**Background**

A builder of light robot arms and walking machines needs a powered rotary joint: motor, reducer, output bearing, angle sensing and drive in one body. One type must serve at several places in a limb, so joints are chained. Technicians exchange a failed joint whole.

**Goals**

- Hold 4.5 kg on a 250 mm lever. Give 12 N m at standstill without a time limit, and 50 N m for 1 s.
- Run at 313 rpm under 11 N m, continuously.
- Turn at least 160° each way, with no more than 20 arcmin of backlash.
- Know the output angle at switch-on, without a homing move.
- Let a person push the limb by hand when power is off.
- Bear 2.2 kN along the output's axis or across its face, and 17 N m of tilt.

**Constraints**

- Body 60 mm in diameter, to suit the limb's existing V-clamp (30° cone, 16 face teeth 2 mm high) at the rear. No more than 85 mm long over the connectors, and 650 g.
- At the front, the limb may instead use M3 screws on a 54 mm circle. Of 24 places 15° apart, it leaves every third one free.
- The next link mates with eight face teeth, 25.6 to 42 mm across and 2 mm high, and three M3 screws on a 30 mm circle.
- Supply 72 V, 7.1 A, and a CAN bus, through a keyed 2+2 plug at the rear. Both must pass on to the next link, whose contacts sit in the middle of the output face: two sockets 10 mm apart for blades 6 x 0.9 mm, and four spring pins for the bus.
- Dry indoor use, in air up to 30 °C.
- 1,500 a year, at a works cost of about €450.

# The design

**Fifty newton metres inside sixty millimetres**

The payload asks 4.5 x 9.81 x 0.25 = 11 N m, so the 12 N m hold covers it. The 50 N m peak sizes the gears, and the 12 N m hold sizes the copper. Speed and peak together set the ratio.

A single planetary stage is the simplest reducer. With a ring gear of 78 teeth and a sun of 14 it gives 6.6:1, and the motor would then owe over 7 N m at peak, which no rotor of this size can give. A strain wave gear starts at about 30:1, which means 9,400 rpm at the motor, and it resists being pushed back by hand. Two planetary stages of 4.25 and 4 give 17:1. At 90% efficiency the motor owes 50/17/0.9 = 3.27 N m at peak and 0.78 N m at the hold, and it turns at 313 x 17 = 5,320 rpm.

An outer rotor would put the air gap at a larger diameter, but its windings would sit inside, cut off from the wall that cools them. I take an inner rotor. The stator is 50 across and 27 long, bonded into a 50.1 bore, with about 60% of its length under fins cut in a 56 mm waist. The rotor is 36 across with a 0.3 gap. The shear at the gap is T/(π/2·D²·L): 59 kPa at peak and 14 kPa at the hold. The most I would ask of such a motor is 64 kPa, which a 25 mm stack would need at peak, so the 2 mm more are a small reserve for hot magnets.

At 8.9 A and a hot phase resistance of 0.195 ohm, the copper loses 1.5 x 0.195 x 8.9² = 23 W. I estimate 3.8 K/W from winding to still air, which puts the winding near 120 °C in a 30 °C room. Class F insulation allows 155. At 40 A the loss is 470 W, and 54 g of copper then warms by 23 K a second. That is why the peak is short, and why a thermistor sits on a coil head.

**Two stages in one ring gear**

Both stages run in one ring gear of 78 teeth, module 0.5 and 15.8 long, so there is one ring to broach and one centre line. The second stage has a sun of 26 and four planets of 26: (26 + 78)/4 is whole, so they space evenly. The first has a sun of 24, where four planets wouldn't assemble evenly and three do. Each second planet carries 50/(4 x 0.013) = 960 N on its pin, so 480 N a mesh. Over a 7 mm face that is about 400 MPa at the tooth root by Lewis's formula, which calls for case-hardened 16MnCr5. The first planets see 163 N a mesh and are 4 wide.

The ring gear is 42CrMo4 tube, bought quenched and tempered to 30 HRC and not hardened further, because its wall is only 1.3 mm behind the tooth roots at the tail and would go out of round. This also saves a furnace step and the grinding of its teeth. Its flanks stay fairly soft. Four 2.5 mm pins at radius 23 key it to the housing; the reaction of 47 N m puts about 510 N on each, or 34 MPa in shear.

Planets run on caged needles. Teeth are thinned so that each mesh has 0.03 of play. At the output that is 0.03/13 + 0.03/12.75/4 rad, or 10 arcmin, and the needles' play brings it to 12 to 17.

**Carrying the next link**

Two thin ball bearings side by side, each 5 wide, would have their centres 5 mm apart, and 17 N m of tilt would put 3.4 kN on each. One crossed roller bearing, 35 x 46 x 5, takes thrust, side load and tilt in half the length. The front ring's lip and the ring gear hold its outer ring; the output flange and second carrier clamp the inner one. A graded shim at each ring takes up the tolerances, so nothing is ground to match.

Length matters at the rotor too. Its two 12 x 18 x 4 bearings reach into the rotor's ends, the rear one with its whole width. Outside them they would add 7 mm, and with the ball-bearing pair at the output the joint would reach 91 mm.

The flange, second carrier, partition and rear plate are 7075, and housing and cover are 6061. A steel housing alone would add about 150 g and break the mass limit.

**Wires through a turning joint**

Wires outside the body would snag, so supply and bus run through the middle. A stainless tube with a 4 mm bore, pressed into the output flange, passes through both suns and the rotor shaft. A PTFE sleeve keeps four torsion-rated wires off its wall. They twist with the output, so the drive limits travel to 180° each way. A silicone disc grips them at the front and a bead of silicone at the rear, so the twist doesn't reach the solder. In front they feed a round contact board with two gilt brass blades and four bus discs.

The tube also brings the output's angle to the rear, where one drive board reads both magnets: an 8-pole ring on the rotor shaft and a two-pole ring on the tube. The rotor's signal repeats every 360/4/17 = 5.29° of output, so the output sensor must be right within 2.65° to pick the correct cycle. I estimate its worst error at 1.2°. A 16-pole ring would halve the limit and, with backlash counted, leave no margin.

**Making 1,500 a year**

At €450 and this volume, dies for eight small castings would be a heavy share of each joint, and the bearing seats would still need machining. So housing, rings, plates and cover are turned from bar and tube, then milled and drilled. That allows sharp shoulders and walls near 1 mm without draft, but every pocket needs corners that a cutter can leave. Planets and suns are hobbed, case-hardened and ground. The insulator and wire disc are cut from sheet. Motor, bearings, needle cages, magnets, key pins, washers and screws are bought.

**Putting it together**

From the rear, the housing takes the partition, the bonded stator, the rotor on its shaft, then the rear plate with a wave washer that preloads the rotor bearings. The ring gear and its keys go in from the front. The output, its bearing and both planet stages are built as one group on the flange, greased, and lowered into mesh; eight M3 screws close the front ring. Then come the output's magnet, the sleeve, the drive board with its wires, the contact board and the cover.

Four screws open the cover. The harness is soldered at both ends, so changing the drive board means unsoldering the front ends and the motor's leads. I accept that, since joints are exchanged whole.

**What holds and what doesn't**

- 4.5 kg at 250 mm, which takes 11 N m, and the 12 N m hold without a time limit: to be tested. The winding is near 120 °C on average, and hotter in one phase if the rotor stops where that phase carries the full current. It then loses 0.195 x 8.9² = 15 W, twice its usual share, so the test must hold the rotor there; above 155 °C the hold needs the limb's cooling too.
- 50 N m for 1 s: to be tested. Gears and keys should carry it. With a 25 mm stack and magnets above about 90 °C, I would expect only about 49, a slight miss. The 27 mm stack and rotor give 49 x 27/25 = 53 N m, to be tested with the magnets at their hottest.
- 313 rpm at 11 N m: the speed is to be tested; holding it continuously is missed in still air. The output is 360 W of the 511 W supplied. At 90% efficiency the gears lose about 40 W, and the iron adds about 11 W, so continuous running depends on the limb's metal for cooling. In still air, copper and iron alone heat the winding to 30 + (19 + 11) x 3.8 = 144 °C and the gears push it past 155, so the limb needs a fan unless its clamp proves to draw off enough. How much the clamp takes has to be worked out with the limb's builder, and either must be tested with all 19 + 11 + 40 = 70 W.
- Travel: met, 180° each way against the 160° asked. This is only a limit in the drive, so the limb needs its own stops to protect the wires when it is pushed by hand.
- Backlash: 12 to 17 arcmin by calculation, to be tested.
- Angle at switch-on: held by calculation, to be tested. With half the backlash the worst error is 1.2 + 0.14 = 1.34°, against 2.65° with the 8-pole ring; a 16-pole ring would allow only 1.32°. The two ends of travel read alike, so the drive also stores its angle at power-down.
- Pushing by hand: nothing locks and there is no brake; the effort is to be tested. The limb sinks when power goes, and can trap someone: a slow fall is missed. The drive board needs a switch that closes without power and shorts the motor's leads; speed and drag on a hand are to be tested. Its circuit has to be worked out: it must carry about 7 A while 4.5 kg sinks, and more if power goes at speed, in the 1.6 mm between board and cover. The model below has no such switch, no stronger output bearing and no fan, and these open points hold up its release.
- 2.2 kN along the output: to be tested; it bends the front lip to about 93 MPa. Across the tooth face: missed. The teeth stand 11.3 mm ahead of the rollers, so 17 N m is reached at 1.5 kN. A stronger bearing is needed. One 8 mm wide has its rollers 12.8 mm behind the teeth, so it must bear 2.2 x 12.8 = 28 N m; whether one is made that fits between flange and front ring is to be checked. The 17 N m itself is to be tested.
- Diameter 60 mm and length 79 mm: met. The wider bearing would make it 79 + 3 = 82 mm, still under 85.
- Mass: met as drawn, at 595 g by my sum of the parts, under 650. I estimate 30 g more for the wider bearing, and 595 + 30 = 625 g is close enough to the limit that the changed joint must be weighed.
- Clamp, front screws, output teeth, plug and contacts: met in size and count. The rear has the 30° cone and 16 teeth 2 mm high, the front 16 M3 threads on 54 mm, and the output eight teeth from 25.6 to 42 mm, 2 mm high, with three M3 threads on 30 mm. The socket for the keyed 2+2 plug is rated 15 A, and the 6 x 0.9 mm blades stand 10 mm apart. Where the four spring pins meet their discs has to be settled with the limb's builder. The blades can carry the whole 7.1 A, but this joint and all those further out must share it. The wires would carry 7.1/0.5 = 14 A/mm² inside a warm rotor: their heating is to be tested, and thicker ones would need a wider tube.
- Dry indoor use: met as to dryness; in air at 30 °C the hold is untested and continuous running missed, as above. The main bearing has only a narrow gap and no lip seal, so this joint isn't for wet or dusty work.
- Wear of the fairly soft ring gear: to be tested.
- Cost: not costed, so the €450 isn't shown; parts and assembly must be priced at 1,500 a year before release. Machining from stock, the pre-tempered ring gear, the graded shims and the bought bearings serve it.

design.py (build123d, millimetres) builds the pieces and their assembly, and ends with product, the parts list, where each made piece names the folder of its shop programs. Its other words: bodies: what moves as one, the first standing still; joins: how the copies of a body hold; joints: a tree, each at 0 in the pose drawn; flexible: thin and springy; couples: gears, screws, belts and cables; cables: drawn only; order: each copy with the way it comes from, and how far; show: about six seconds of the product at work; stands: false if it is held, hung or bolted down; mounted: what a wall, door or bench holds; planet: wheels on a carrier; part_of: the larger machine; in_place: wound, tied or threaded where it sits; yearly: how many are made in a year; spec: the ratings, loads, sizes and flows of such a product; drives: what moves each axis; tools: tool points with their payload; tolerances: datums, sizes and fits that matter, by piece. Part 1 of 2:

FILE: design.py
"""Joint actuator, 60 mm, two-stage planetary 17:1, hollow shaft, face-toothed output."""
import math

from build123d import *


# Each piece is drawn about its own z axis, with z toward the rear. A name ending in _AT is a depth behind the front ring's face.
OD = 60
BODY_L = 70.8
OVERALL_L = 79  # over the power blades and the rear socket
VOLTS, AMPS = 72, 7.1  # rated supply
HOUSING_TURN = -30
OUTPUT_TURN = -18.5
EDGE, LEAD = 0.15, 0.3  # broken edge, lead-in chamfer
SLIP, PRESS, BEARING_GRIP = 0.02, 0.02, 0.005  # taken off or added to the shaft or its hole
FLANK = 30  # flanks of the face teeth and the clamp cones
FACE_TOOTH_H = 2
PITCH = {1.6: 0.35, 2: 0.4, 2.5: 0.45, 3: 0.5}  # ISO metric coarse

# Bearings: bore, outside, width
MAIN_D, MAIN_OD, MAIN_B = 35, 46, 5  # crossed roller bearing 3505
MAIN_ROLLER = 2
ROTOR_BRG_D, ROTOR_BRG_OD, ROTOR_BRG_B = 12, 18, 4  # 6701
TUBE_BRG_D, TUBE_BRG_OD, TUBE_BRG_B = 5, 8, 2.5  # MR85
WAVE_ID, WAVE_T, WAVE_H, WAVE_SPLIT = 16, 0.25, 0.6, 10  # split, so that it clings in its bore; 1.2 high when free
SHIM_T, INNER_NIP = 0.2, 0.01  # each ring of the main bearing has a graded shim, thicker than its room by its nip
OUTER_NIP = 0.025  # the front ring's lip springs, and keeps the ring clamped as the hot housing grows
INNER_SHIM_D, OUTER_SHIM_D = (35.5, 38.2), (42, 45.8)  # the inner one's bore clears the turned corner of the flange's shoulder

# Front ring
RING_T, LIP_T, LIP_D = 5.5, 0.8, 44
SPIGOT_D, SPIGOT_L = 48.6, 2.5  # its bore takes both the main bearing and the ring gear's nose; its outside is free
RING_PCD, RING_PLACES, RING_SCREWS = 54, 24, 8
RING_SCREW_D, RING_SCREW_L, RING_SCREW_HOLE = 3, 8, 3.4
POCKET_W, POCKET_DEPTH, POCKET_CORNER = 5.8, 2.1, 0.6
RING_TAP_DEPTH = 5.4
MOUNT_RELIEF_D, MOUNT_RELIEF_DEPTH = 3.1, 6.5  # room in the housing for long mounting screws

# Key pins: one set takes the reaction torque from the ring gear into the housing, a second as dowels into the front ring; one more keys the stator
KEY_D, KEY_L, KEYS, KEY_ANGLE, DOWEL_ANGLE = 2.5, 6, 4, 22.5, 67.5
DOWEL_TIGHT, DOWEL_FREE, DOWEL_PROUD = KEY_D - PRESS, KEY_D + 0.03, 2.5
STATOR_KEY_R, STATOR_KEY_ANGLE, STATOR_KEY_PROUD = 25.3, 260, 1.2  # behind a tooth; its end clocks the rear plate
KEY_SEAT_D, KEY_NOTCH = KEY_D + 0.05, (2.7, 1.5)  # the ring gear's compound fills the play

# Gears
MODULE, PRESSURE_ANGLE, THINNING = 0.5, 20, 0.015  # each tooth is this much thinner, for backlash
RING_Z = 78
SUN1_Z, PLANET1_Z, PLANETS1, PLANET1_B = 24, 27, 3, 4
SUN2_Z, PLANET2_Z, PLANETS2, PLANET2_B = 26, 26, 4, 7
RATIO1, RATIO2 = 1 + RING_Z / SUN1_Z, 1 + RING_Z / SUN2_Z
ORBIT1, ORBIT2 = MODULE * (SUN1_Z + PLANET1_Z) / 2, MODULE * (SUN2_Z + PLANET2_Z) / 2
PIN_D, PIN1_L, PIN2_L = 4, 8, 16
PIN_TIGHT, PIN_FREE = PIN_D - PRESS, PIN_D + 0.01  # reamed: each pin is pressed at one end and slides into the other
NEEDLE_D, NEEDLES = 1.5, 8
PLANET_BORE = PIN_D + 2 * NEEDLE_D + 0.005  # with an h5 pin the needles have 0.005 to 0.02 of play
WASHER_OD, WASHER_T, PLANET_PLAY = 8, 0.2, 0.2
SUN_WASHER_OD, SUN_WASHER_T, END_PLAY = 10, 0.2, 0.2  # the second sun floats between its two washers
SUN1_BORE, SUN2_BORE = 5.6, 7
RUN_GAP = 0.3  # between parts that turn past each other

# Output flange; z = 0 is the front of the main bearing
TOOTH_TOP_AT = -8
FLANGE_D, FLANGE_RIM, NECK_D = 42, 3, 38.6
FLANGE_TEETH = 8
FLANGE_TOP = TOOTH_TOP_AT - LIP_T
FLANGE_VALLEY = FLANGE_TOP + FACE_TOOTH_H
LINK_PCD, LINK_ANGLES, LINK_SCREW_D = 30, (112.5, 202.5, 337.5), 3
LINK_TAP_DEPTH = 6
WIRE_ROOM_D, WIRE_HOLE_D = 14, 4.2
GROMMET_D, GROMMET_T, GROMMET_SQUEEZE, GROMMET_GRIP = 17.6, 1, 0.1, 0.1

# Contact board
CONTACT_D, CONTACT_T, CONTACT_PLAY = 25.4, 1.6, 0.2
CONTACT_PCD, CONTACT_SCREWS = 22, 4
SMALL_D, SMALL_HOLE = 1.6, 1.8  # the M1.6 screws of both boards and of the rear plate
SMALL_L, SMALL_HEAD_D, SMALL_HEAD_H = 4, 2.8, 1.1
CONTACT_TAP_DEPTH = 4
BLADE_R, BLADE_ANGLES = 5, (135, 315)  # plus, minus
BLADE_W, BLADE_T, BLADE_H, BLADE_FOOT = 6, 0.9, 4.2, (6.6, 2.2, 0.6)
BLADE_PAD, BLADE_SOLDER_H = (7, 2.6), 1.2
PEG_D, PEG_L, PEG_HOLE = 1.8, 1.9, 1.9  # soldered through the board, so that a knock on a blade doesn't peel its pad
DOME_R, DOME_D, DOME_H, DOME_ANGLES = 2.4, 1.8, 0.9, (135, 315, 45, 225)  # plus, minus, CAN high, CAN low
WIRE_CORE_D, DOME_HOLE = 1, 1.1
BUS_PAD_R, BUS_PAD_D, BUS_PAD_SPREAD = 5.2, 2.4, 14
BUS_PAD_ANGLES = [a + way * BUS_PAD_SPREAD for a in DOME_ANGLES[2:] for way in (-1, 1)]
BUS_PAD_T = 0.2
EYE_R, EYE_D, EYE_HOLE, EYE_ANGLES = 10, 2.2, 1.6, (165, 255)
CONTACT_SEAT = FLANGE_VALLEY + CONTACT_T

# Second carrier; z = 0 is the end of its posts
CARRIER2_AT = LIP_T + MAIN_B
CARRIER2_D, CARRIER2_BORE, CARRIER2_PLATE = 37.2, 19, 1.2
CARRIER2_POST = PLANET2_B + 2 * WASHER_T + PLANET_PLAY
CARRIER2_L = CARRIER2_POST + CARRIER2_PLATE
POST2_INNER_D, POST2_CLEAR_D = 24, 16.8
CARRIER2_PCD, CARRIER2_SCREW_D, CARRIER2_SCREW_L, CARRIER2_HOLE, CARRIER2_SINK = 30, 2.5, 14, 2.7, 5.6
CARRIER2_HEAD_H, CARRIER2_TAP_DEPTH = (CARRIER2_SINK - CARRIER2_SCREW_D) / 2, 6
PIN2_ANGLE = 180 / PLANETS2
PIN2_AT = CARRIER2_AT + CARRIER2_L - PIN2_L
PIN2_DEPTH = CARRIER2_AT - PIN2_AT + 0.5

# First carrier and its cage
CARRIER1_AT = CARRIER2_AT + CARRIER2_L + RUN_GAP
CARRIER1_D, CARRIER1_T = 32.5, 2.4
CAGE_AT = CARRIER1_AT + CARRIER1_T
CAGE_POST = PLANET1_B + 2 * WASHER_T + PLANET_PLAY
CAGE_L, CAGE_BORE = PIN1_L - CARRIER1_T, 17
POST1_D, POST1_R = 6.4, 12.5
CAGE_SCREW_D, CAGE_SCREW_L, CAGE_HOLE, CAGE_COUNTERBORE, CAGE_SEAT = 2, 5, 2.2, 4.1, 2.8

# Suns
SUN2_AT = CARRIER2_AT + SUN_WASHER_T + END_PLAY / 2
SUN2_L = CAGE_AT - SUN2_AT
SPLINE_D, SPLINE_BORE, SPLINE_PRESS = 13.2, 12.4, 0.03  # the sun's teeth with their tips ground off
SUN2_SEAT_L = TUBE_BRG_B + 0.2
SUN1_AT = CAGE_AT + SUN_WASHER_T + END_PLAY / 2
SUN1_B, SUN1_COLLAR_D, SUN1_COLLAR_L, SUN1_SHANK_D, SUN1_SHANK_L = 4.6, 10.5, 1.4, 8, 8
FLATS, DOG_L, DOG_PLAY = 8.4, 1.2, 0.1  # two dogs on the rotor shaft take the first sun by the flats of its collar

# Ring gear; z = 0 bears on the main bearing's outer shim
RING_GEAR_AT = CARRIER2_AT + SHIM_T
RING_GEAR_D, RING_GEAR_L, RING_GEAR_COLLAR, RING_GEAR_TAIL_D = MAIN_OD - 0.005, 15.8, 8.4, 42.8

# Partition; z = 0 is its rim's front face. The web is coned away from the coil heads
PARTITION_AT, PARTITION_D, PARTITION_WEB, PARTITION_PRESS = 20.5, 47, 0.9, 0.04
PARTITION_CONE_D, PARTITION_CONE_H = (31, 43), 0.7
HUB_D, HUB_HOLE_D = 20.4, 15.4
FRONT_BRG_AT = CAGE_AT + CAGE_L + RUN_GAP + PARTITION_WEB

# Frameless motor; z = 0 is the front of the stack
STATOR_D, STATOR_BORE, STACK_L = 50, 36.6, 27
SLOTS, SLOT_D, STATOR_TOOTH_W, SHOE_T, SLOT_MOUTH = 18, 46, 2.8, 0.5, 1.8
COIL_R, COIL_W, COIL_HEAD = (18.8, 22.5), (6.5, 7.8), (1.9, 2.2)  # inside and outside; each tooth is wound full before the stator's segments are joined
COIL_AIR = 1  # to the bare partition
ROTOR_D, YOKE_D, ROTOR_BORE, ROTOR_LIP_D, POLES, POLE_GAP = 36, 32.6, 29, 28.2, 16, 0.7
STACK_AT = FRONT_BRG_AT - PARTITION_CONE_H + COIL_AIR + COIL_HEAD[1]
BOND, STATOR_BOND = 0.04, 0.1  # glue lines, on the diameter; the stator's is thick, to follow the hot housing
LEAD_D, LEAD_R, LEAD_ANGLES, LEAD_HOLE = 1.3, 19.8, (0, 90, 180), 1.7
NTC_R, NTC_ANGLE, NTC_PITCH, NTC_HOLE, NTC_SEAT = 19.6, 236, 1.6, 0.8, 2.05  # on a coil head, between two bosses of the rear plate
INSULATOR_D, INSULATOR_T, INSULATOR_AIR, INSULATOR_HOLES = (29, 43.8), 0.25, 0.45, (2.2, 3)  # holes for a phase lead, for the thermistor

# Housing; z = 0 is the seam to the front ring
HOUSING_L, COLLAR_L, WAIST_D = 49.5, 9, 56
GROOVES, GROOVE_FIRST, GROOVE_PITCH, GROOVE_W, GROOVE_ROOT_D = 14, 11.8, 2, 0.9, 52.4
CONE_TOP, CONE_FOOT_D, CONE_FILLET = 40.8, 54.4, 1.2
REAR_TEETH, REAR_TOOTH_ANGLE = 16, 13  # at half height
GEAR_ROOM_D, REAR_SEAT_D, REAR_SEAT_AT = 43.6, 57, 52.2
GEAR_SEAT_D, STATOR_SEAT_D, SPIGOT_ROOM_D, SPIGOT_ROOM = MAIN_OD + SLIP, STATOR_D + STATOR_BOND, SPIGOT_D + 0.4, SPIGOT_L + 0.2
REAR_PCD, REAR_SCREWS, REAR_SCREW_L, REAR_SINK, REAR_TAP_DEPTH = 53.6, 4, 6, 3, 3.9
REAR_HEAD_H, REAR_SCREW_ANGLE = (REAR_SINK - SMALL_D) / 2, 45 - 180 / REAR_TEETH  # in a gap of the face teeth

# Rotor shaft; z = 0 is the root of its dogs
SHAFT_AT = SUN1_AT + SUN1_B + SUN1_COLLAR_L
SHAFT_L, SHAFT_BORE, SHAFT_WAIST_D, TAIL_RELIEF_D = 30.8, 7, 9.6, 8.4
SHOULDER_D, SHOULDER_L, LAND_L = 13.6, 0.6, 1.6
REAR_BRG_AT, TAIL_BRG_AT = 48, 49

# Rear plate; z = 0 seats on the housing
PLATE_FLANGE_T, PLATE_WALL_D, PLATE_STATOR_D, PLATE_COIL_D = 2.7, 48.4, 50.4, 46.6
PLATE_COIL_CORNER = 1.5  # keeps a wall behind the countersinks
PLATE_DISH_D, PLATE_DISH_BORE, DISH_T, WEB_T = 28.4, 26.4, 0.8, 1
PLATE_PILOT_D, PLATE_SPIGOT_D = REAR_SEAT_D - 0.05, PLATE_WALL_D - 0.15  # in the housing, in the cover
STACK_GAP, ROTOR_GAP = 0.4, 0.7  # under a knock the wave washer goes solid after 0.35, and stops the rotor
STACK_END = STACK_AT + STACK_L - REAR_SEAT_AT
PLATE_RECESS, PLATE_DISH, PLATE_WEB = STACK_END + STACK_GAP, STACK_END + ROTOR_GAP, STACK_END + COIL_HEAD[1] + INSULATOR_AIR + INSULATOR_T
SPOKE_W, WINDOW_D, WINDOW_CORNER, NTC_WINDOW_D = 5, (29, 44), 1.7, 3.2
BOSS_D, BOSS_PCD, BOSSES = 4, 42.6, 4
BOSS_ANGLE = 180 / BOSSES
PROP_ANGLES = (246, 294)  # two more bosses back the board under the ends of the socket

# Encoders
ROTOR_MAGNET_D, ROTOR_MAGNET_T, ROTOR_MAGNET_AT = (21, 25), 1, 56.3  # each magnet is read near its outer edge
OUTPUT_MAGNET_D, OUTPUT_MAGNET_T, OUTPUT_MAGNET_AT = (7, 12), 2, 55.6
HOLDER_T, HOLDER_MOUTH = 0.8, 0.4  # the mouth's chamfer keeps the rotor's steel off the output's magnet
ROTOR_HOLDER_AT, ROTOR_HOLDER_HUB_D, ROTOR_HOLDER_RELIEF_D = REAR_BRG_AT + ROTOR_BRG_B, 14.8, 13.2  # steel: it is the back iron and the screen of its magnet
OUTPUT_HOLDER_AT, OUTPUT_HOLDER_HUB_D, BELL_D, BELL_L = 52.3, 7.8, 5.3, 1.8  # steel: it leads its magnet's flux round the bore
OUTPUT_HOLDER_NOSE = 0.6  # chamfered, so that it faces only the tail bearing's inner ring

# Centre tube, and the liner that keeps the wires off it
TUBE_D, TUBE_BORE, TUBE_AT, TUBE_L = TUBE_BRG_D - 0.01, 4, 1.8, 53.4
TUBE_TIGHT = TUBE_D - PRESS  # the flange and the output magnet's holder are pressed on
LINER_D = (3.5, 3.9)

# Drive board, socket and rear cover
DRIVE_AT, DRIVE_D, DRIVE_T = 59, 47, 1.2
POWER_WIRE_D, POWER_WIRE_R, POWER_WIRE_HOLE = 1.5, 1.2, 1.2
BUS_WIRE_D, BUS_WIRE_R, BUS_WIRE_HOLE = 1, 1.7, 0.6
POWER_BUNDLE_R, BUS_BUNDLE_R, WIRE_BEND_R = 0.78, 1, 5  # in the liner the four wires lie close
WIRE_ANGLES = [OUTPUT_TURN - HOUSING_TURN - a for a in DOME_ANGLES]  # the harness lies straight at mid travel
BACK_AT = TOOTH_TOP_AT + BODY_L
SOCKET_Y, SOCKET_SIZE, SOCKET_CORNER = -18, (14, 5.4), 1.4
SOCKET_H = TOOTH_TOP_AT + FACE_TOOTH_H - BLADE_H + OVERALL_L - DRIVE_AT - DRIVE_T
SOCKET_PINS = [(-4.3, 0, 1.6), (0.7, 0, 1.6), (4.8, 1, 0.6), (4.8, -1, 0.6)]  # x, y, tail: plus, minus, CAN high, CAN low
COVER_AT = REAR_SEAT_AT + PLATE_FLANGE_T + 0.2
COVER_D, COVER_T, COVER_CHAMFER, COVER_POCKET_D = 50.4, 1, 2, 46
COVER_L = BACK_AT - COVER_AT
COVER_BOSS_D, COVER_FILLET, COVER_COUNTERBORE, COVER_SCREW_SUNK = 4.8, 2.5, 3, 1.8
COVER_SEAT = DRIVE_AT + DRIVE_T - COVER_AT
BRIDGE_R, PAD_SIZE = 15, (13, 5, 0.75)  # the pads are squeezed to 0.6 on the bridge
POTTING_T, POTTING_D = 1, 5.4


def polar(r, angle):
    return r * math.cos(math.radians(angle)), r * math.sin(math.radians(angle))


def around(count, first=0):
    return [first + 360 * k / count for k in range(count)]


def broken(*corners):
    """A half section as (radius, z) points, from corners (diameter, z) or (diameter, z, chamfer)."""
    spots, points = [(c[0] / 2, c[1]) for c in corners], []
    for k, (corner, spot) in enumerate(zip(corners, spots)):
        if len(corner) == 2:
            points.append(spot)
            continue
        for other in (spots[k - 1], spots[(k + 1) % len(spots)]):
            share = corner[2] / math.dist(spot, other)
            points.append((spot[0] + (other[0] - spot[0]) * share, spot[1] + (other[1] - spot[1]) * share))
    return points


def section(points):
    """The sketch that a turned piece is revolved from."""
    with BuildSketch(Plane.XZ) as sketch:
        with BuildLine():
            Polyline(*points, close=True)
        make_face()
    return sketch.sketch


def plain_ring(bore, outside, length, edge=0.0):
    """A washer, magnet or bearing ring standing on z = 0."""
    with BuildPart() as ring:
        with BuildSketch():
            Circle(outside / 2)
            Circle(bore / 2, mode=Mode.SUBTRACT)
        extrude(amount=length)
        if edge:
            chamfer(ring.edges().filter_by(GeomType.CIRCLE), edge)
    return ring.part


def drilled(d, depth, mouth=0.2):
    """A blind hole with a chamfered mouth and the drill's point, from z = 0 toward +z."""
    with BuildPart() as hole:
        revolve(section([(0, 0), (d / 2 + mouth, 0), (d / 2, mouth), (d / 2, depth), (0, depth + 0.3 * d)]), Axis.Z)
    return hole.part


def reamed(d, depth):
    """A blind dowel hole, drilled on past the reamer."""
    return drilled(d, depth + 0.5, 0.1)


def tapped(d, depth):
    """A blind thread at its major diameter, and the core hole that runs on under it."""
    core, below, mouth = d - PITCH[d], depth + 1.6 * PITCH[d], d / 20
    with BuildPart() as hole:
        revolve(section([(0, 0), (d / 2 + mouth, 0), (d / 2, mouth), (d / 2, depth), (core / 2, depth), (core / 2, below), (0, below + 0.3 * core)]), Axis.Z)
    return hole.part


def flank(teeth, inner, outer, thinning, steps=2):
    """One flank of an involute tooth, as (radius, degrees off the tooth's middle) from inner to outer."""
    pitch = MODULE * teeth / 2
    base = pitch * math.cos(math.radians(PRESSURE_ANGLE))
    involute = lambda r: math.tan(a := math.acos(min(base / r, 1))) - a
    half = lambda r: math.degrees((math.pi * MODULE / 2 - thinning) / (2 * pitch) + involute(pitch) - involute(r))
    start = max(inner, base)
    return [(r, half(r)) for r in (start + (outer - start) * k / steps for k in range(steps + 1))]


def toothed(teeth, inner_d, outer_d, thinning):
    """The sketch of a spur gear, with a tooth on +x."""
    side = flank(teeth, inner_d / 2, outer_d / 2, thinning)
    with BuildSketch() as sketch:
        with BuildLine():
            for middle in around(teeth):
                up, down = ([polar(r, middle + way * off) for r, off in side] for way in (-1, 1))
                ThreePointArc(*up)
                ThreePointArc(up[-1], polar(outer_d / 2, middle), down[-1])
                ThreePointArc(*down[::-1])
                ThreePointArc(down[0], polar(inner_d / 2, middle + 180 / teeth), polar(side[0][0], middle + 360 / teeth - side[0][1]))  # round root
        make_face()
    return sketch.sketch


def tip_d(teeth):
    return MODULE * (teeth + 2)


def root_d(teeth):
    return MODULE * (teeth - 2.5)


def spur(teeth):
    return toothed(teeth, root_d(teeth), tip_d(teeth) + 0.1, THINNING)


RING_TEETH = (RING_Z, MODULE * (RING_Z - 2) - 0.1, MODULE * (RING_Z + 2.5), -THINNING)  # the gaps of the ring gear
SPLINE_TEETH = (SUN2_Z, SPLINE_BORE - 0.1, SPLINE_D, THINNING)  # the gaps of the first carrier's spline


def valley(angle, inner, outer, rise):
    """Corners of the gap between two face teeth, centred on +x, at rise above their half height."""
    half, shift = math.radians(angle / 2), rise * math.tan(math.radians(FLANK))
    side = [(r * math.cos(half) - shift * math.sin(half), r * math.sin(half) + shift * math.cos(half)) for r in (inner, outer)]
    return [(x, -y) for x, y in side] + side[::-1]


def face_gap(angle, inner, outer, top, floor):
    """That gap as a solid, from its floor up to the tooth tops."""
    with BuildPart() as gap:
        for z, rise in ((floor, -FACE_TOOTH_H / 2), (top, FACE_TOOTH_H / 2)):
            with BuildSketch(Plane.XY.offset(z)):
                Polygon(*valley(angle, inner, outer, rise), align=None)
        loft(ruled=True)
    return gap.part


# ---------------------------------------------------------------- housing and covers

FRONT_RING = broken((LIP_D, 0, EDGE), (OD, 0, LEAD), (OD, RING_T, EDGE), (SPIGOT_D, RING_T), (SPIGOT_D, RING_T + SPIGOT_L, LEAD),
                    (MAIN_OD, RING_T + SPIGOT_L, LEAD), (MAIN_OD, LIP_T), (LIP_D, LIP_T))
RING_SCREW_ANGLES = around(RING_SCREWS)
MOUNT_ANGLES = [a for a in around(RING_PLACES) if a not in RING_SCREW_ANGLES]
DOWEL_ANGLES = around(KEYS, DOWEL_ANGLE)
DOWEL_FREE_DEPTH, DOWEL_TIGHT_DEPTH = DOWEL_PROUD + 0.5, KEY_L - DOWEL_PROUD + 0.5


CORNER_CENTRE = (math.sqrt((OD / 2 - POCKET_CORNER) ** 2 - (POCKET_W / 2 + POCKET_CORNER) ** 2), POCKET_W / 2 + POCKET_CORNER)
CORNER_END = tuple(v * OD / (OD - 2 * POCKET_CORNER) for v in CORNER_CENTRE)


def head_pocket():
    """The pocket for a screw's head on +x: open to the rim, into which its walls are rounded."""
    with BuildSketch() as sketch:
        with BuildLine():
            CenterArc((RING_PCD / 2, 0), POCKET_W / 2, 90, 90)
            Line((RING_PCD / 2, POCKET_W / 2), (CORNER_CENTRE[0], POCKET_W / 2))
            RadiusArc((CORNER_CENTRE[0], POCKET_W / 2), CORNER_END, -POCKET_CORNER)
            Polyline(CORNER_END, (OD / 2 + 1, CORNER_END[1]), (OD / 2 + 1, 0))
            mirror(about=Plane.XZ)
        make_face()
    return sketch.sketch


def pocket_chamfer():
    with BuildPart() as mouth:
        for z, width in ((0, POCKET_W + 2 * EDGE), (EDGE, POCKET_W)):
            with BuildSketch(Plane.XY.offset(z)):
                SlotCenterToCenter(POCKET_W, width)
        loft(ruled=True)
    return mouth.part


def make_front_ring():
    with BuildPart() as ring:
        revolve(section(FRONT_RING), Axis.Z)
        with BuildSketch():
            with PolarLocations(0, RING_SCREWS):
                add(head_pocket())
        extrude(amount=POCKET_DEPTH, mode=Mode.SUBTRACT)
        with PolarLocations(RING_PCD / 2 + POCKET_W / 2, RING_SCREWS):
            add(pocket_chamfer(), mode=Mode.SUBTRACT)
        with PolarLocations(RING_PCD / 2, RING_SCREWS):
            Hole(RING_SCREW_HOLE / 2)
        with Locations(*[polar(RING_PCD / 2, a) for a in MOUNT_ANGLES]):  # M3 mounting threads
            add(drilled(RING_SCREW_D, RING_T + 1, LEAD), mode=Mode.SUBTRACT)
        with Locations(*[Pos(*polar(RING_PCD / 2, a), RING_T) * Rot(180, 0, 0) for a in DOWEL_ANGLES]):
            add(reamed(DOWEL_FREE, DOWEL_FREE_DEPTH), mode=Mode.SUBTRACT)
    return ring.part


GROOVE_MIDDLES = [GROOVE_FIRST + k * GROOVE_PITCH for k in range(GROOVES)]
CONE_FOOT = CONE_TOP - (OD - CONE_FOOT_D) / 2 * math.tan(math.radians(FLANK))
GEAR_SHOULDER = RING_GEAR_AT + RING_GEAR_COLLAR - RING_T
REAR_SEAT = REAR_SEAT_AT - RING_T
STATOR_SHOULDER, PARTITION_SHOULDER, STATOR_KEY_FLOOR = STACK_AT - RING_T, PARTITION_AT - RING_T, REAR_SEAT + STATOR_KEY_PROUD - KEY_L
HOUSING = broken((SPIGOT_ROOM_D, 0, LEAD), (OD, 0, EDGE), (OD, COLLAR_L, LEAD), (WAIST_D, COLLAR_L), (WAIST_D, GROOVE_MIDDLES[-1] - GROOVE_W / 2),
                 (CONE_FOOT_D, GROOVE_MIDDLES[-1] + GROOVE_W / 2), (CONE_FOOT_D, CONE_FOOT), (OD, CONE_TOP), (OD, HOUSING_L, EDGE),
                 (REAR_SEAT_D, HOUSING_L, EDGE), (REAR_SEAT_D, REAR_SEAT), (STATOR_SEAT_D, REAR_SEAT, LEAD), (STATOR_SEAT_D, STATOR_SHOULDER),
                 (PARTITION_D, STATOR_SHOULDER, LEAD), (PARTITION_D, PARTITION_SHOULDER), (GEAR_ROOM_D, PARTITION_SHOULDER),
                 (GEAR_ROOM_D, GEAR_SHOULDER), (GEAR_SEAT_D, GEAR_SHOULDER), (GEAR_SEAT_D, SPIGOT_ROOM, LEAD), (SPIGOT_ROOM_D, SPIGOT_ROOM))
REAR_GAP = (360 / REAR_TEETH - REAR_TOOTH_ANGLE, REAR_SEAT_D / 2 - 1, OD / 2 + 1)


def stator_key_seat(width):
    """A round-ended seat in a bore's wall, for the stator's key pin."""
    with BuildSketch() as sketch:
        with PolarLocations(STATOR_KEY_R - KEY_D / 2, 1, STATOR_KEY_ANGLE):
            SlotCenterToCenter(KEY_D, width)
    return sketch.sketch


def make_housing():
    with BuildPart() as housing:
        revolve(section(HOUSING), Axis.Z)
        fillet(housing.edges().filter_by(GeomType.CIRCLE).filter_by_position(Axis.Z, CONE_FOOT - 0.1, CONE_FOOT + 0.1), CONE_FILLET)
        with BuildSketch(Plane.XZ):  # grooves between the cooling fins
            with Locations(*[(GROOVE_ROOT_D / 2, z) for z in GROOVE_MIDDLES]):
                Rectangle(OD - GROOVE_ROOT_D, GROOVE_W, align=(Align.MIN, Align.CENTER))
        revolve(axis=Axis.Z, mode=Mode.SUBTRACT)
        with PolarLocations(0, REAR_TEETH, 180 / REAR_TEETH):
            add(face_gap(*REAR_GAP, HOUSING_L, HOUSING_L - FACE_TOOTH_H), mode=Mode.SUBTRACT)
        with PolarLocations(RING_PCD / 2, RING_SCREWS):
            add(tapped(RING_SCREW_D, RING_TAP_DEPTH), mode=Mode.SUBTRACT)
        with Locations(*[polar(RING_PCD / 2, a) for a in MOUNT_ANGLES]):
            add(drilled(MOUNT_RELIEF_D, MOUNT_RELIEF_DEPTH, EDGE), mode=Mode.SUBTRACT)
        with Locations(*[polar(RING_PCD / 2, a) for a in DOWEL_ANGLES]):
            add(reamed(DOWEL_TIGHT, DOWEL_TIGHT_DEPTH), mode=Mode.SUBTRACT)
        with BuildSketch():  # half seats for the ring gear's key pins
            with PolarLocations(MAIN_OD / 2, KEYS, KEY_ANGLE):
                Circle(KEY_SEAT_D / 2)
        extrude(amount=GEAR_SHOULDER, mode=Mode.SUBTRACT)
        with BuildSketch(Plane.XY.offset(STATOR_KEY_FLOOR)):
            add(stator_key_seat(KEY_SEAT_D))
        extrude(amount=KEY_L, mode=Mode.SUBTRACT)
        with Locations(*[Pos(*polar(REAR_PCD / 2, a), REAR_SEAT) * Rot(180, 0, 0) for a in around(REAR_SCREWS, REAR_SCREW_ANGLE)]):
            add(tapped(SMALL_D, REAR_TAP_DEPTH), mode=Mode.SUBTRACT)
    return housing.part


PARTITION_BACK = FRONT_BRG_AT - PARTITION_AT
PARTITION_RIM = PARTITION_BACK - PARTITION_CONE_H
PARTITION = broken((HUB_HOLE_D, PARTITION_BACK - PARTITION_WEB), (CARRIER1_D + 0.5, PARTITION_BACK - PARTITION_WEB), (GEAR_ROOM_D, PARTITION_RIM - PARTITION_WEB), (GEAR_ROOM_D, 0, EDGE),
                   (PARTITION_D + PARTITION_PRESS, 0, LEAD), (PARTITION_D + PARTITION_PRESS, PARTITION_RIM, EDGE), (PARTITION_CONE_D[1], PARTITION_RIM), (PARTITION_CONE_D[0], PARTITION_BACK),
                   (HUB_D, PARTITION_BACK), (HUB_D, PARTITION_BACK + ROTOR_BRG_B, EDGE), (ROTOR_BRG_OD, PARTITION_BACK + ROTOR_BRG_B, LEAD), (ROTOR_BRG_OD, PARTITION_BACK),
                   (HUB_HOLE_D, PARTITION_BACK))


def make_partition():
    with BuildPart() as partition:
        revolve(section(PARTITION), Axis.Z)
    return partition.part


PLATE_HUB, PLATE_BACK, PLATE_BOSS = REAR_BRG_AT - REAR_SEAT_AT, PLATE_WEB + WEB_T, DRIVE_AT - REAR_SEAT_AT
SPRING_SEAT, DISH_FLOOR = PLATE_HUB + ROTOR_BRG_B + WAVE_H, PLATE_DISH + DISH_T
REAR_PLATE = broken((ROTOR_BRG_OD, PLATE_HUB, LEAD), (HUB_D, PLATE_HUB, EDGE), (HUB_D, 0), (PLATE_PILOT_D, 0, LEAD), (PLATE_PILOT_D, PLATE_FLANGE_T, EDGE),
                    (PLATE_SPIGOT_D, PLATE_FLANGE_T), (PLATE_SPIGOT_D, PLATE_BACK, LEAD), (PLATE_DISH_BORE, PLATE_BACK),
                    (PLATE_DISH_BORE, DISH_FLOOR), (HUB_HOLE_D, DISH_FLOOR), (HUB_HOLE_D, SPRING_SEAT), (ROTOR_BRG_OD, SPRING_SEAT))
PLATE_RECESSES = [(HUB_D, PLATE_STATOR_D, PLATE_RECESS), (HUB_D, PLATE_COIL_D, PLATE_DISH), (PLATE_DISH_D, PLATE_COIL_D, PLATE_WEB)]  # for stack, rotor and coil heads
SINK_H = PLATE_BACK - PLATE_FLANGE_T + REAR_SINK / 2 + 0.1


def windows():
    """Three windows between the spokes, for the phase leads and the link capacitors; the web under the socket is whole."""
    with BuildSketch() as sketch:
        Circle(WINDOW_D[1] / 2)
        Circle(WINDOW_D[0] / 2, mode=Mode.SUBTRACT)
        with PolarLocations(0, BOSSES, BOSS_ANGLE):
            Rectangle(OD, SPOKE_W, align=(Align.MIN, Align.CENTER), mode=Mode.SUBTRACT)
        with PolarLocations(0, 1, LEAD_ANGLES[-1] + BOSS_ANGLE):
            Rectangle(OD, OD, align=(Align.MIN, Align.MIN), mode=Mode.SUBTRACT)
        fillet(sketch.vertices(), WINDOW_CORNER)
    return sketch.sketch


def make_rear_plate():
    with BuildPart() as plate:
        revolve(section(REAR_PLATE), Axis.Z)
        for inner, outer, depth in PLATE_RECESSES:
            with BuildSketch():
                Circle(outer / 2)
                Circle(inner / 2, mode=Mode.SUBTRACT)
            extrude(amount=depth, mode=Mode.SUBTRACT)
        fillet(plate.edges().filter_by(GeomType.CIRCLE).filter_by_position(Axis.Z, PLATE_WEB - 0.1, PLATE_WEB + 0.1).sort_by(SortBy.RADIUS)[-1], PLATE_COIL_CORNER)
        extrude(windows(), amount=PLATE_BACK, mode=Mode.SUBTRACT)
        extrude(stator_key_seat(KEY_NOTCH[0]), amount=KEY_NOTCH[1], mode=Mode.SUBTRACT)
        with PolarLocations(NTC_R, 1, NTC_ANGLE):
            Hole(NTC_WINDOW_D / 2)
        with BuildSketch(Plane.XY.offset(PLATE_BACK)):  # bosses under the drive board
            with Locations(*[polar(BOSS_PCD / 2, a) for a in (*around(BOSSES, BOSS_ANGLE), *PROP_ANGLES)]):
                Circle(BOSS_D / 2)
        extrude(amount=PLATE_BOSS - PLATE_BACK)
        with PolarLocations(BOSS_PCD / 2, BOSSES, BOSS_ANGLE):
            Hole(SMALL_D / 2)
        with PolarLocations(REAR_PCD / 2, REAR_SCREWS, REAR_SCREW_ANGLE):
            Hole(SMALL_HOLE / 2)
            with Locations((0, 0, PLATE_FLANGE_T - REAR_SINK / 2)):  # the countersink runs on up through the spigot's edge
                Cone(0, SINK_H, SINK_H, align=(Align.CENTER, Align.CENTER, Align.MIN), mode=Mode.SUBTRACT)
    return plate.part


INSULATOR_WAYS = [(*polar(LEAD_R, a), INSULATOR_HOLES[0]) for a in LEAD_ANGLES] + [(*polar(NTC_R, NTC_ANGLE), INSULATOR_HOLES[1])]


def punched(d, thickness, holes):
    """A flat disc with round holes (x, y, diameter)."""
    with BuildPart() as disc:
        with BuildSketch():
            Circle(d / 2)
            for x, y, hole in holes:
                with Locations((x, y)):
                    Circle(hole / 2, mode=Mode.SUBTRACT)
        extrude(amount=thickness)
    return disc.part


def make_coil_insulator():
    """The film between the rear coil heads and the plate, its screws and the drive board."""
    return punched(INSULATOR_D[1], INSULATOR_T, [*INSULATOR_WAYS, (0, 0, INSULATOR_D[0])])


REAR_COVER = broken((PLATE_WALL_D, 0, LEAD), (COVER_D, 0, EDGE), (COVER_D, COVER_L, COVER_CHAMFER), (0, COVER_L), (0, COVER_SEAT), (PLATE_WALL_D, COVER_SEAT))
SOCKET_WINDOW = (SOCKET_SIZE[0] + 0.4, SOCKET_SIZE[1] + 0.4, SOCKET_CORNER + 0.2)


def cover_boss(angle):
    """Where the pocket's wall turns into a fillet, into the boss at that angle, into the other fillet, and back."""
    wall, boss, reach = COVER_POCKET_D / 2, BOSS_PCD / 2, COVER_BOSS_D / 2 + COVER_FILLET
    centre, middle = wall - COVER_FILLET, Vector(polar(boss, angle))
    off = math.degrees(math.acos((boss**2 + centre**2 - reach**2) / (2 * boss * centre)))
    enter, leave = (middle + (Vector(polar(centre, angle + way * off)) - middle) * (COVER_BOSS_D / 2 / reach) for way in (-1, 1))
    return polar(wall, angle - off), (enter.X, enter.Y), (leave.X, leave.Y), polar(wall, angle + off)


def cover_pocket():
    """The room over the drive board, between the bosses that clamp it."""
    with BuildSketch() as sketch:
        with BuildLine():
            for a in around(BOSSES, BOSS_ANGLE):
                before, enter, leave, after = cover_boss(a)
                RadiusArc(before, enter, -COVER_FILLET)
                ThreePointArc(enter, polar((BOSS_PCD - COVER_BOSS_D) / 2, a), leave)
                RadiusArc(leave, after, -COVER_FILLET)
                RadiusArc(after, cover_boss(a + 360 / BOSSES)[0], -COVER_POCKET_D / 2)
        make_face()
    return sketch.sketch


def make_rear_cover():
    with BuildPart() as cover:
        revolve(section(REAR_COVER), Axis.Z)
        extrude(cover_pocket(), amount=COVER_L - COVER_T, mode=Mode.SUBTRACT)
        with BuildSketch():
            with Locations((0, SOCKET_Y)):
                RectangleRounded(*SOCKET_WINDOW)
        extrude(amount=COVER_L, mode=Mode.SUBTRACT)
        with Locations((0, 0, COVER_L)):
            with PolarLocations(BOSS_PCD / 2, BOSSES, BOSS_ANGLE):
                CounterBoreHole(SMALL_HOLE / 2, COVER_COUNTERBORE / 2, COVER_SCREW_SUNK)
    return cover.part


# ---------------------------------------------------------------- output

NECK_START = FLANGE_TOP + FLANGE_RIM + (FLANGE_D - NECK_D) / 2 * math.tan(math.radians(FLANK))
TUBE_SEAT, GROMMET_SEAT, GROMMET_ROOM_D = TUBE_AT - LIP_T, CONTACT_SEAT + GROMMET_T - GROMMET_SQUEEZE, GROMMET_D + 0.4
OUTPUT_FLANGE = broken((CONTACT_D + CONTACT_PLAY, FLANGE_TOP), (FLANGE_D, FLANGE_TOP, EDGE), (FLANGE_D, FLANGE_TOP + FLANGE_RIM), (NECK_D, NECK_START), (NECK_D, -SHIM_T, EDGE),
                       (MAIN_D, -SHIM_T), (MAIN_D, MAIN_B, LEAD), (TUBE_TIGHT, MAIN_B, LEAD), (TUBE_TIGHT, TUBE_SEAT), (WIRE_HOLE_D, TUBE_SEAT), (WIRE_HOLE_D, 0, LEAD),
                       (WIRE_ROOM_D, 0), (WIRE_ROOM_D, GROMMET_SEAT), (GROMMET_ROOM_D, GROMMET_SEAT), (GROMMET_ROOM_D, CONTACT_SEAT), (CONTACT_D + CONTACT_PLAY, CONTACT_SEAT))
FLANGE_GAP = (180 / FLANGE_TEETH, CONTACT_D / 2 - 1, FLANGE_D / 2 + 1)


def make_output_flange():
    with BuildPart() as flange:
        revolve(section(OUTPUT_FLANGE), Axis.Z)
        with PolarLocations(0, FLANGE_TEETH):
            add(face_gap(*FLANGE_GAP, FLANGE_TOP, FLANGE_VALLEY), mode=Mode.SUBTRACT)
        with Locations(*[(*polar(LINK_PCD / 2, a), FLANGE_TOP) for a in LINK_ANGLES]):
            add(tapped(LINK_SCREW_D, LINK_TAP_DEPTH), mode=Mode.SUBTRACT)
        with Locations((0, 0, CONTACT_SEAT)):
            with PolarLocations(CONTACT_PCD / 2, CONTACT_SCREWS):
                add(tapped(SMALL_D, CONTACT_TAP_DEPTH), mode=Mode.SUBTRACT)
        with Locations(Pos(0, 0, MAIN_B) * Rot(180, 0, 0)):  # planet pins and carrier screws
            with PolarLocations(ORBIT2, PLANETS2, PIN2_ANGLE):
                add(drilled(PIN_TIGHT, PIN2_DEPTH + 0.5), mode=Mode.SUBTRACT)
            with PolarLocations(CARRIER2_PCD / 2, PLANETS2):
                add(tapped(CARRIER2_SCREW_D, CARRIER2_TAP_DEPTH), mode=Mode.SUBTRACT)
    return flange.part


SECOND_CARRIER = broken((POST2_INNER_D, 0), (CARRIER2_D, 0, EDGE), (CARRIER2_D, CARRIER2_L), (CARRIER2_BORE, CARRIER2_L),
                        (CARRIER2_BORE, CARRIER2_POST), (POST2_INNER_D, CARRIER2_POST))


def make_second_carrier():
    with BuildPart() as carrier:
        revolve(section(SECOND_CARRIER), Axis.Z)
        with BuildSketch():  # room for the planets between the posts
            with PolarLocations(ORBIT2, PLANETS2, PIN2_ANGLE):
                Circle(POST2_CLEAR_D / 2)
        extrude(amount=CARRIER2_POST, mode=Mode.SUBTRACT)
        with Locations(Pos(0, 0, CARRIER2_POST) * Rot(180, 0, 0)):
            with PolarLocations(ORBIT2, PLANETS2, PIN2_ANGLE):
                CounterSinkHole(PIN_FREE / 2, PIN_D / 2 + EDGE, counter_sink_angle=90)
        with Locations((0, 0, CARRIER2_L)):
            with PolarLocations(CARRIER2_PCD / 2, PLANETS2):
                CounterSinkHole(CARRIER2_HOLE / 2, CARRIER2_SINK / 2, counter_sink_angle=90)
    return carrier.part


CENTRE_TUBE = broken((TUBE_BORE, 0, EDGE), (TUBE_D, 0, EDGE), (TUBE_D, TUBE_L, EDGE), (TUBE_BORE, TUBE_L, EDGE))


def make_centre_tube():
    with BuildPart() as tube:
        revolve(section(CENTRE_TUBE), Axis.Z)
    return tube.part


# ---------------------------------------------------------------- gears

RING_TIP_D = MODULE * (RING_Z - 2)
RING_GEAR = broken((RING_TIP_D, 0, LEAD), (RING_GEAR_D, 0, LEAD), (RING_GEAR_D, RING_GEAR_COLLAR, LEAD), (RING_GEAR_TAIL_D, RING_GEAR_COLLAR),
                   (RING_GEAR_TAIL_D, RING_GEAR_L, LEAD), (RING_TIP_D, RING_GEAR_L, EDGE))


def make_ring_gear():
    with BuildPart() as gear:
        revolve(section(RING_GEAR), Axis.Z)
        extrude(toothed(*RING_TEETH), amount=RING_GEAR_L, mode=Mode.SUBTRACT)
        with BuildSketch():  # half seats for the key pins
            with PolarLocations(MAIN_OD / 2, KEYS, KEY_ANGLE):
                Circle(KEY_SEAT_D / 2)
        extrude(amount=RING_GEAR_COLLAR, mode=Mode.SUBTRACT)
    return gear.part


def planet(teeth, width):
    return broken((PLANET_BORE, 0, EDGE), (tip_d(teeth), 0, EDGE), (tip_d(teeth), width, EDGE), (PLANET_BORE, width, EDGE))


def make_planet(teeth, width):
    with BuildPart() as gear:
        revolve(section(planet(teeth, width)), Axis.Z)
        extrude(spur(teeth), amount=width, mode=Mode.INTERSECT)
    return gear.part


def make_first_planet():
    return make_planet(PLANET1_Z, PLANET1_B)


def make_second_planet():
    return make_planet(PLANET2_Z, PLANET2_B)


def pin(d, length):
    """Its chamfers are short, so that it bears in the carriers' thin plates."""
    return broken((0, 0), (d, 0, EDGE), (d, length, EDGE), (0, length))


def make_pin(d, length):
    with BuildPart() as dowel:
        revolve(section(pin(d, length)), Axis.Z)
    return dowel.part


def make_first_planet_pin():
    return make_pin(PIN_D, PIN1_L)


def make_second_planet_pin():
    return make_pin(PIN_D, PIN2_L)


SUN2_SHOULDER, TUBE_BRG_SEAT_D = SUN2_L - CARRIER1_T, TUBE_BRG_OD - BEARING_GRIP
SECOND_SUN = broken((TUBE_BRG_SEAT_D, 0, 0.2), (tip_d(SUN2_Z), 0, LEAD), (tip_d(SUN2_Z), SUN2_SHOULDER), (SPLINE_D + SPLINE_PRESS, SUN2_SHOULDER), (SPLINE_D + SPLINE_PRESS, SUN2_L, LEAD),
                    (SUN2_BORE, SUN2_L, EDGE), (SUN2_BORE, SUN2_SEAT_L), (TUBE_BRG_SEAT_D, SUN2_SEAT_L))


def make_second_sun():
    with BuildPart() as sun:
        revolve(section(SECOND_SUN), Axis.Z)
        extrude(spur(SUN2_Z), amount=SUN2_L, mode=Mode.INTERSECT)
    return sun.part


SUN1_SHOULDER = SUN1_B + SUN1_COLLAR_L
SUN1_L = SUN1_SHOULDER + SUN1_SHANK_L
FIRST_SUN = broken((SUN1_BORE, 0, LEAD), (tip_d(SUN1_Z), 0, LEAD), (tip_d(SUN1_Z), SUN1_B, EDGE), (SUN1_COLLAR_D, SUN1_B), (SUN1_COLLAR_D, SUN1_SHOULDER),
                   (SUN1_SHANK_D - SLIP, SUN1_SHOULDER), (SUN1_SHANK_D - SLIP, SUN1_L, LEAD), (SUN1_BORE, SUN1_L, EDGE))

def make_first_sun():
    with BuildPart() as sun:
        revolve(section(FIRST_SUN), Axis.Z)
        extrude(spur(SUN1_Z), amount=SUN1_L, mode=Mode.INTERSECT)
        with BuildSketch(Plane.XY.offset(SUN1_B)):  # the collar's flats
            Circle(tip_d(SUN1_Z) / 2)
            Rectangle(tip_d(SUN1_Z), FLATS, mode=Mode.SUBTRACT)
        extrude(amount=SUN1_COLLAR_L, mode=Mode.SUBTRACT)
    return sun.part


FIRST_CARRIER = broken((SPLINE_BORE, 0, EDGE), (CARRIER1_D, 0, EDGE), (CARRIER1_D, CARRIER1_T, EDGE), (SPLINE_BORE, CARRIER1_T))
POST1_ANGLE = 180 / PLANETS1


def make_first_carrier():
    with BuildPart() as carrier:
        revolve(section(FIRST_CARRIER), Axis.Z)
        extrude(toothed(*SPLINE_TEETH), amount=CARRIER1_T, mode=Mode.SUBTRACT)
        with Locations((0, 0, CARRIER1_T)):
            with PolarLocations(ORBIT1, PLANETS1):
                CounterSinkHole(PIN_TIGHT / 2, PIN_D / 2 + EDGE, counter_sink_angle=90)
            with PolarLocations(POST1_R, PLANETS1, POST1_ANGLE):
                Hole(CAGE_SCREW_D / 2)
    return carrier.part


def make_first_cage():
    with BuildPart() as cage:
        revolve(section(broken((CAGE_BORE, CAGE_POST), (CARRIER1_D, CAGE_POST), (CARRIER1_D, CAGE_L), (CAGE_BORE, CAGE_L))), Axis.Z)
        with BuildSketch():
            with PolarLocations(POST1_R, PLANETS1, POST1_ANGLE):
                Circle(POST1_D / 2)
        extrude(amount=CAGE_POST)
        with Locations(Pos(0, 0, CAGE_POST) * Rot(180, 0, 0)):
            with PolarLocations(ORBIT1, PLANETS1):
                CounterSinkHole(PIN_FREE / 2, PIN_D / 2 + EDGE, counter_sink_angle=90)
        with Locations((0, 0, CAGE_L)):
            with PolarLocations(POST1_R, PLANETS1, POST1_ANGLE):
                CounterBoreHole(CAGE_HOLE / 2, CAGE_COUNTERBORE / 2, CAGE_L - CAGE_SEAT)
    return cage.part


# ---------------------------------------------------------------- rotor shaft and encoder holders

FRONT_JOURNAL, REAR_JOURNAL = FRONT_BRG_AT + ROTOR_BRG_B - SHAFT_AT, REAR_BRG_AT - SHAFT_AT
FRONT_LAND, REAR_LAND = FRONT_JOURNAL + SHOULDER_L, REAR_JOURNAL - SHOULDER_L
SUN_SEAT_L = SUN1_SHANK_L + 0.3
LAND_D, JOURNAL_D, TAIL_SEAT = ROTOR_BORE - BOND, ROTOR_BRG_D + BEARING_GRIP, TAIL_BRG_AT - SHAFT_AT
ROTOR_SHAFT = broken((SUN1_SHANK_D, 0.2), (FLATS, 0), (FLATS, -DOG_L), (JOURNAL_D, -DOG_L, LEAD), (JOURNAL_D, FRONT_JOURNAL), (SHOULDER_D, FRONT_JOURNAL),
                     (SHOULDER_D, FRONT_LAND), (LAND_D, FRONT_LAND, EDGE), (LAND_D, FRONT_LAND + LAND_L), (SHAFT_WAIST_D, FRONT_LAND + LAND_L),
                     (SHAFT_WAIST_D, REAR_LAND - LAND_L), (LAND_D, REAR_LAND - LAND_L), (LAND_D, REAR_LAND, LEAD), (SHOULDER_D, REAR_LAND), (SHOULDER_D, REAR_JOURNAL),
                     (JOURNAL_D, REAR_JOURNAL), (JOURNAL_D, SHAFT_L, LEAD), (TAIL_RELIEF_D, SHAFT_L, EDGE), (TAIL_RELIEF_D, TAIL_SEAT + TUBE_BRG_B + LEAD),
                     (TUBE_BRG_SEAT_D, TAIL_SEAT + TUBE_BRG_B), (TUBE_BRG_SEAT_D, TAIL_SEAT), (SHAFT_BORE, TAIL_SEAT), (SHAFT_BORE, SUN_SEAT_L), (SUN1_SHANK_D, SUN_SEAT_L))


def make_rotor_shaft():
    with BuildPart() as shaft:
        revolve(section(ROTOR_SHAFT), Axis.Z)
        with BuildSketch():  # the slot between the dogs
            Rectangle(SHOULDER_D, FLATS + DOG_PLAY)
        extrude(amount=-DOG_L, mode=Mode.SUBTRACT)
    return shaft.part


ROTOR_FACE, ROTOR_HOLDER_BORE, ROTOR_HOLDER_LAND = ROTOR_MAGNET_AT - ROTOR_HOLDER_AT, JOURNAL_D - PRESS, SHAFT_AT + SHAFT_L - ROTOR_HOLDER_AT
ROTOR_HOLDER_L, COLLAR_BORE = ROTOR_FACE + ROTOR_MAGNET_T, ROTOR_MAGNET_D[0] - 2 * HOLDER_T
ROTOR_HOLDER = broken((ROTOR_HOLDER_BORE, 0, LEAD), (ROTOR_HOLDER_HUB_D, 0, 0.5), (ROTOR_HOLDER_HUB_D, ROTOR_FACE - HOLDER_T), (ROTOR_MAGNET_D[1], ROTOR_FACE - HOLDER_T),
                      (ROTOR_MAGNET_D[1], ROTOR_FACE), (ROTOR_MAGNET_D[0] - BOND, ROTOR_FACE), (ROTOR_MAGNET_D[0] - BOND, ROTOR_HOLDER_L, LEAD), (COLLAR_BORE, ROTOR_HOLDER_L),
                      (COLLAR_BORE, ROTOR_FACE), (ROTOR_HOLDER_RELIEF_D, ROTOR_FACE, HOLDER_MOUTH), (ROTOR_HOLDER_RELIEF_D, ROTOR_HOLDER_LAND), (ROTOR_HOLDER_BORE, ROTOR_HOLDER_LAND))
OUTPUT_FACE, HOLDER_LIP = OUTPUT_MAGNET_AT - OUTPUT_HOLDER_AT, TUBE_AT + TUBE_L - OUTPUT_HOLDER_AT  # the lip stops on the tube's end; behind it a bell seats the liner
OUTPUT_HOLDER_L = OUTPUT_FACE + OUTPUT_MAGNET_T
OUTPUT_HOLDER = broken((TUBE_TIGHT, 0, LEAD), (OUTPUT_HOLDER_HUB_D, 0, OUTPUT_HOLDER_NOSE), (OUTPUT_HOLDER_HUB_D, OUTPUT_FACE),
                       (OUTPUT_MAGNET_D[0] - BOND, OUTPUT_FACE), (OUTPUT_MAGNET_D[0] - BOND, OUTPUT_HOLDER_L, LEAD), (BELL_D, OUTPUT_HOLDER_L), (WIRE_HOLE_D, OUTPUT_HOLDER_L - BELL_L),
                       (WIRE_HOLE_D, HOLDER_LIP), (TUBE_TIGHT, HOLDER_LIP))


def make_rotor_magnet_holder():
    with BuildPart() as holder:
        revolve(section(ROTOR_HOLDER), Axis.Z)
    return holder.part


def make_output_magnet_holder():
    with BuildPart() as holder:
        revolve(section(OUTPUT_HOLDER), Axis.Z)
    return holder.part


# ---------------------------------------------------------------- boards and contacts

def make_contact_board():
    with BuildPart() as board:
        with BuildSketch():
            Circle(CONTACT_D / 2)
            with PolarLocations(CONTACT_PCD / 2, CONTACT_SCREWS):
                Circle(SMALL_HOLE / 2, mode=Mode.SUBTRACT)
            with Locations(*[polar(DOME_R, a) for a in DOME_ANGLES]):
                Circle(DOME_HOLE / 2, mode=Mode.SUBTRACT)
            with Locations(*[polar(BLADE_R, a) for a in BLADE_ANGLES]):
                Circle(PEG_HOLE / 2, mode=Mode.SUBTRACT)
            with Locations(*[polar(EYE_R, a) for a in EYE_ANGLES]):
                Circle(EYE_HOLE / 2, mode=Mode.SUBTRACT)
        extrude(amount=CONTACT_T)
    return board.part


def make_power_blade():
    with BuildPart() as blade:
        with BuildSketch():
            Rectangle(*BLADE_FOOT[:2])
        extrude(amount=BLADE_FOOT[2])
        with BuildSketch():
            Rectangle(BLADE_W, BLADE_T)
        extrude(amount=BLADE_H)
        chamfer(blade.edges().group_by(Axis.Z)[-1], EDGE)
        with BuildSketch():
            Circle(PEG_D / 2)
        extrude(amount=-PEG_L)
    return blade.part


WIRE_ENDS = [polar(r, a) for r, a in zip((POWER_WIRE_R, POWER_WIRE_R, BUS_WIRE_R, BUS_WIRE_R), WIRE_ANGLES)]
WIRE_DS, WIRE_HOLES = [POWER_WIRE_D] * 2 + [BUS_WIRE_D] * 2, [POWER_WIRE_HOLE] * 2 + [BUS_WIRE_HOLE] * 2
NTC_LEADS = [tuple(a + b for a, b in zip(polar(NTC_R, NTC_ANGLE), polar(way * NTC_PITCH / 2, NTC_ANGLE))) for way in (-1, 1)]
SOCKET_HOLES = [(x, SOCKET_Y + y, tail + 0.2) for x, y, tail in SOCKET_PINS]


def make_drive_board():
    holes = [(*polar(BOSS_PCD / 2, a), SMALL_HOLE) for a in around(BOSSES, BOSS_ANGLE)] + [(*polar(LEAD_R, a), LEAD_HOLE) for a in LEAD_ANGLES]
    holes += [(*end, d) for end, d in zip(WIRE_ENDS, WIRE_HOLES)]
    holes += [(*end, NTC_HOLE) for end in NTC_LEADS] + SOCKET_HOLES
    return punched(DRIVE_D, DRIVE_T, holes)


GROMMET_HOLES = [(*polar(DOME_R, -a), d - GROMMET_GRIP) for a, d in zip(DOME_ANGLES, WIRE_DS)]


def make_wire_grommet():
    """It grips the four wires behind the contact board, so that their bending doesn't reach the solder."""
    return punched(GROMMET_D, GROMMET_T, GROMMET_HOLES)


# ---------------------------------------------------------------- bought parts

def make_stator_stack():
    with BuildSketch() as slots:
        Circle(SLOT_D / 2)
        Circle(STATOR_BORE / 2 + SHOE_T, mode=Mode.SUBTRACT)
        with PolarLocations(0, SLOTS):
            Rectangle(STATOR_D, STATOR_TOOTH_W, align=(Align.MIN, Align.CENTER), mode=Mode.SUBTRACT)
        with PolarLocations(STATOR_BORE / 2, SLOTS, 180 / SLOTS):
            Rectangle(3 * SHOE_T, SLOT_MOUTH)
    with BuildPart() as stack:
        add(plain_ring(STATOR_BORE, STATOR_D, STACK_L))
        extrude(slots.sketch, amount=STACK_L, mode=Mode.SUBTRACT)
        with PolarLocations(STATOR_KEY_R, 1, STATOR_KEY_ANGLE):  # the key groove
            Hole(KEY_SEAT_D / 2)
    return stack.part


LEAD_END = DRIVE_AT + DRIVE_T + 0.3 - STACK_AT


def make_stator_winding():
    with BuildPart() as coil:
        for r, width, head in zip(COIL_R, COIL_W, COIL_HEAD):
            with BuildSketch(Plane.YZ.offset(r)):
                with Locations((0, STACK_L / 2)):
                    RectangleRounded(width, STACK_L + 2 * head, head - 0.4)
        loft(ruled=True)
        Box(STATOR_D, STATOR_TOOTH_W, STACK_L, align=(Align.MIN, Align.CENTER, Align.MIN), mode=Mode.SUBTRACT)
    with BuildPart() as winding:
        with PolarLocations(0, SLOTS):
            add(coil.part)
        with BuildSketch(Plane.XY.offset(STACK_L + 0.1)):  # the ring that joins the coils in star
            Circle(LEAD_R + LEAD_D)
            Circle(LEAD_R - LEAD_D, mode=Mode.SUBTRACT)
        extrude(amount=COIL_HEAD[1] / 2)
        with BuildSketch(Plane.XY.offset(STACK_L + COIL_HEAD[1] / 2)):  # phase leads, pointed to find their holes
            with Locations(*[polar(LEAD_R, a) for a in LEAD_ANGLES]):
                Circle(LEAD_D / 2)
        extrude(amount=LEAD_END - STACK_L - COIL_HEAD[1] / 2)
        chamfer(winding.edges().group_by(Axis.Z)[-1], LEAD)
    return winding.part
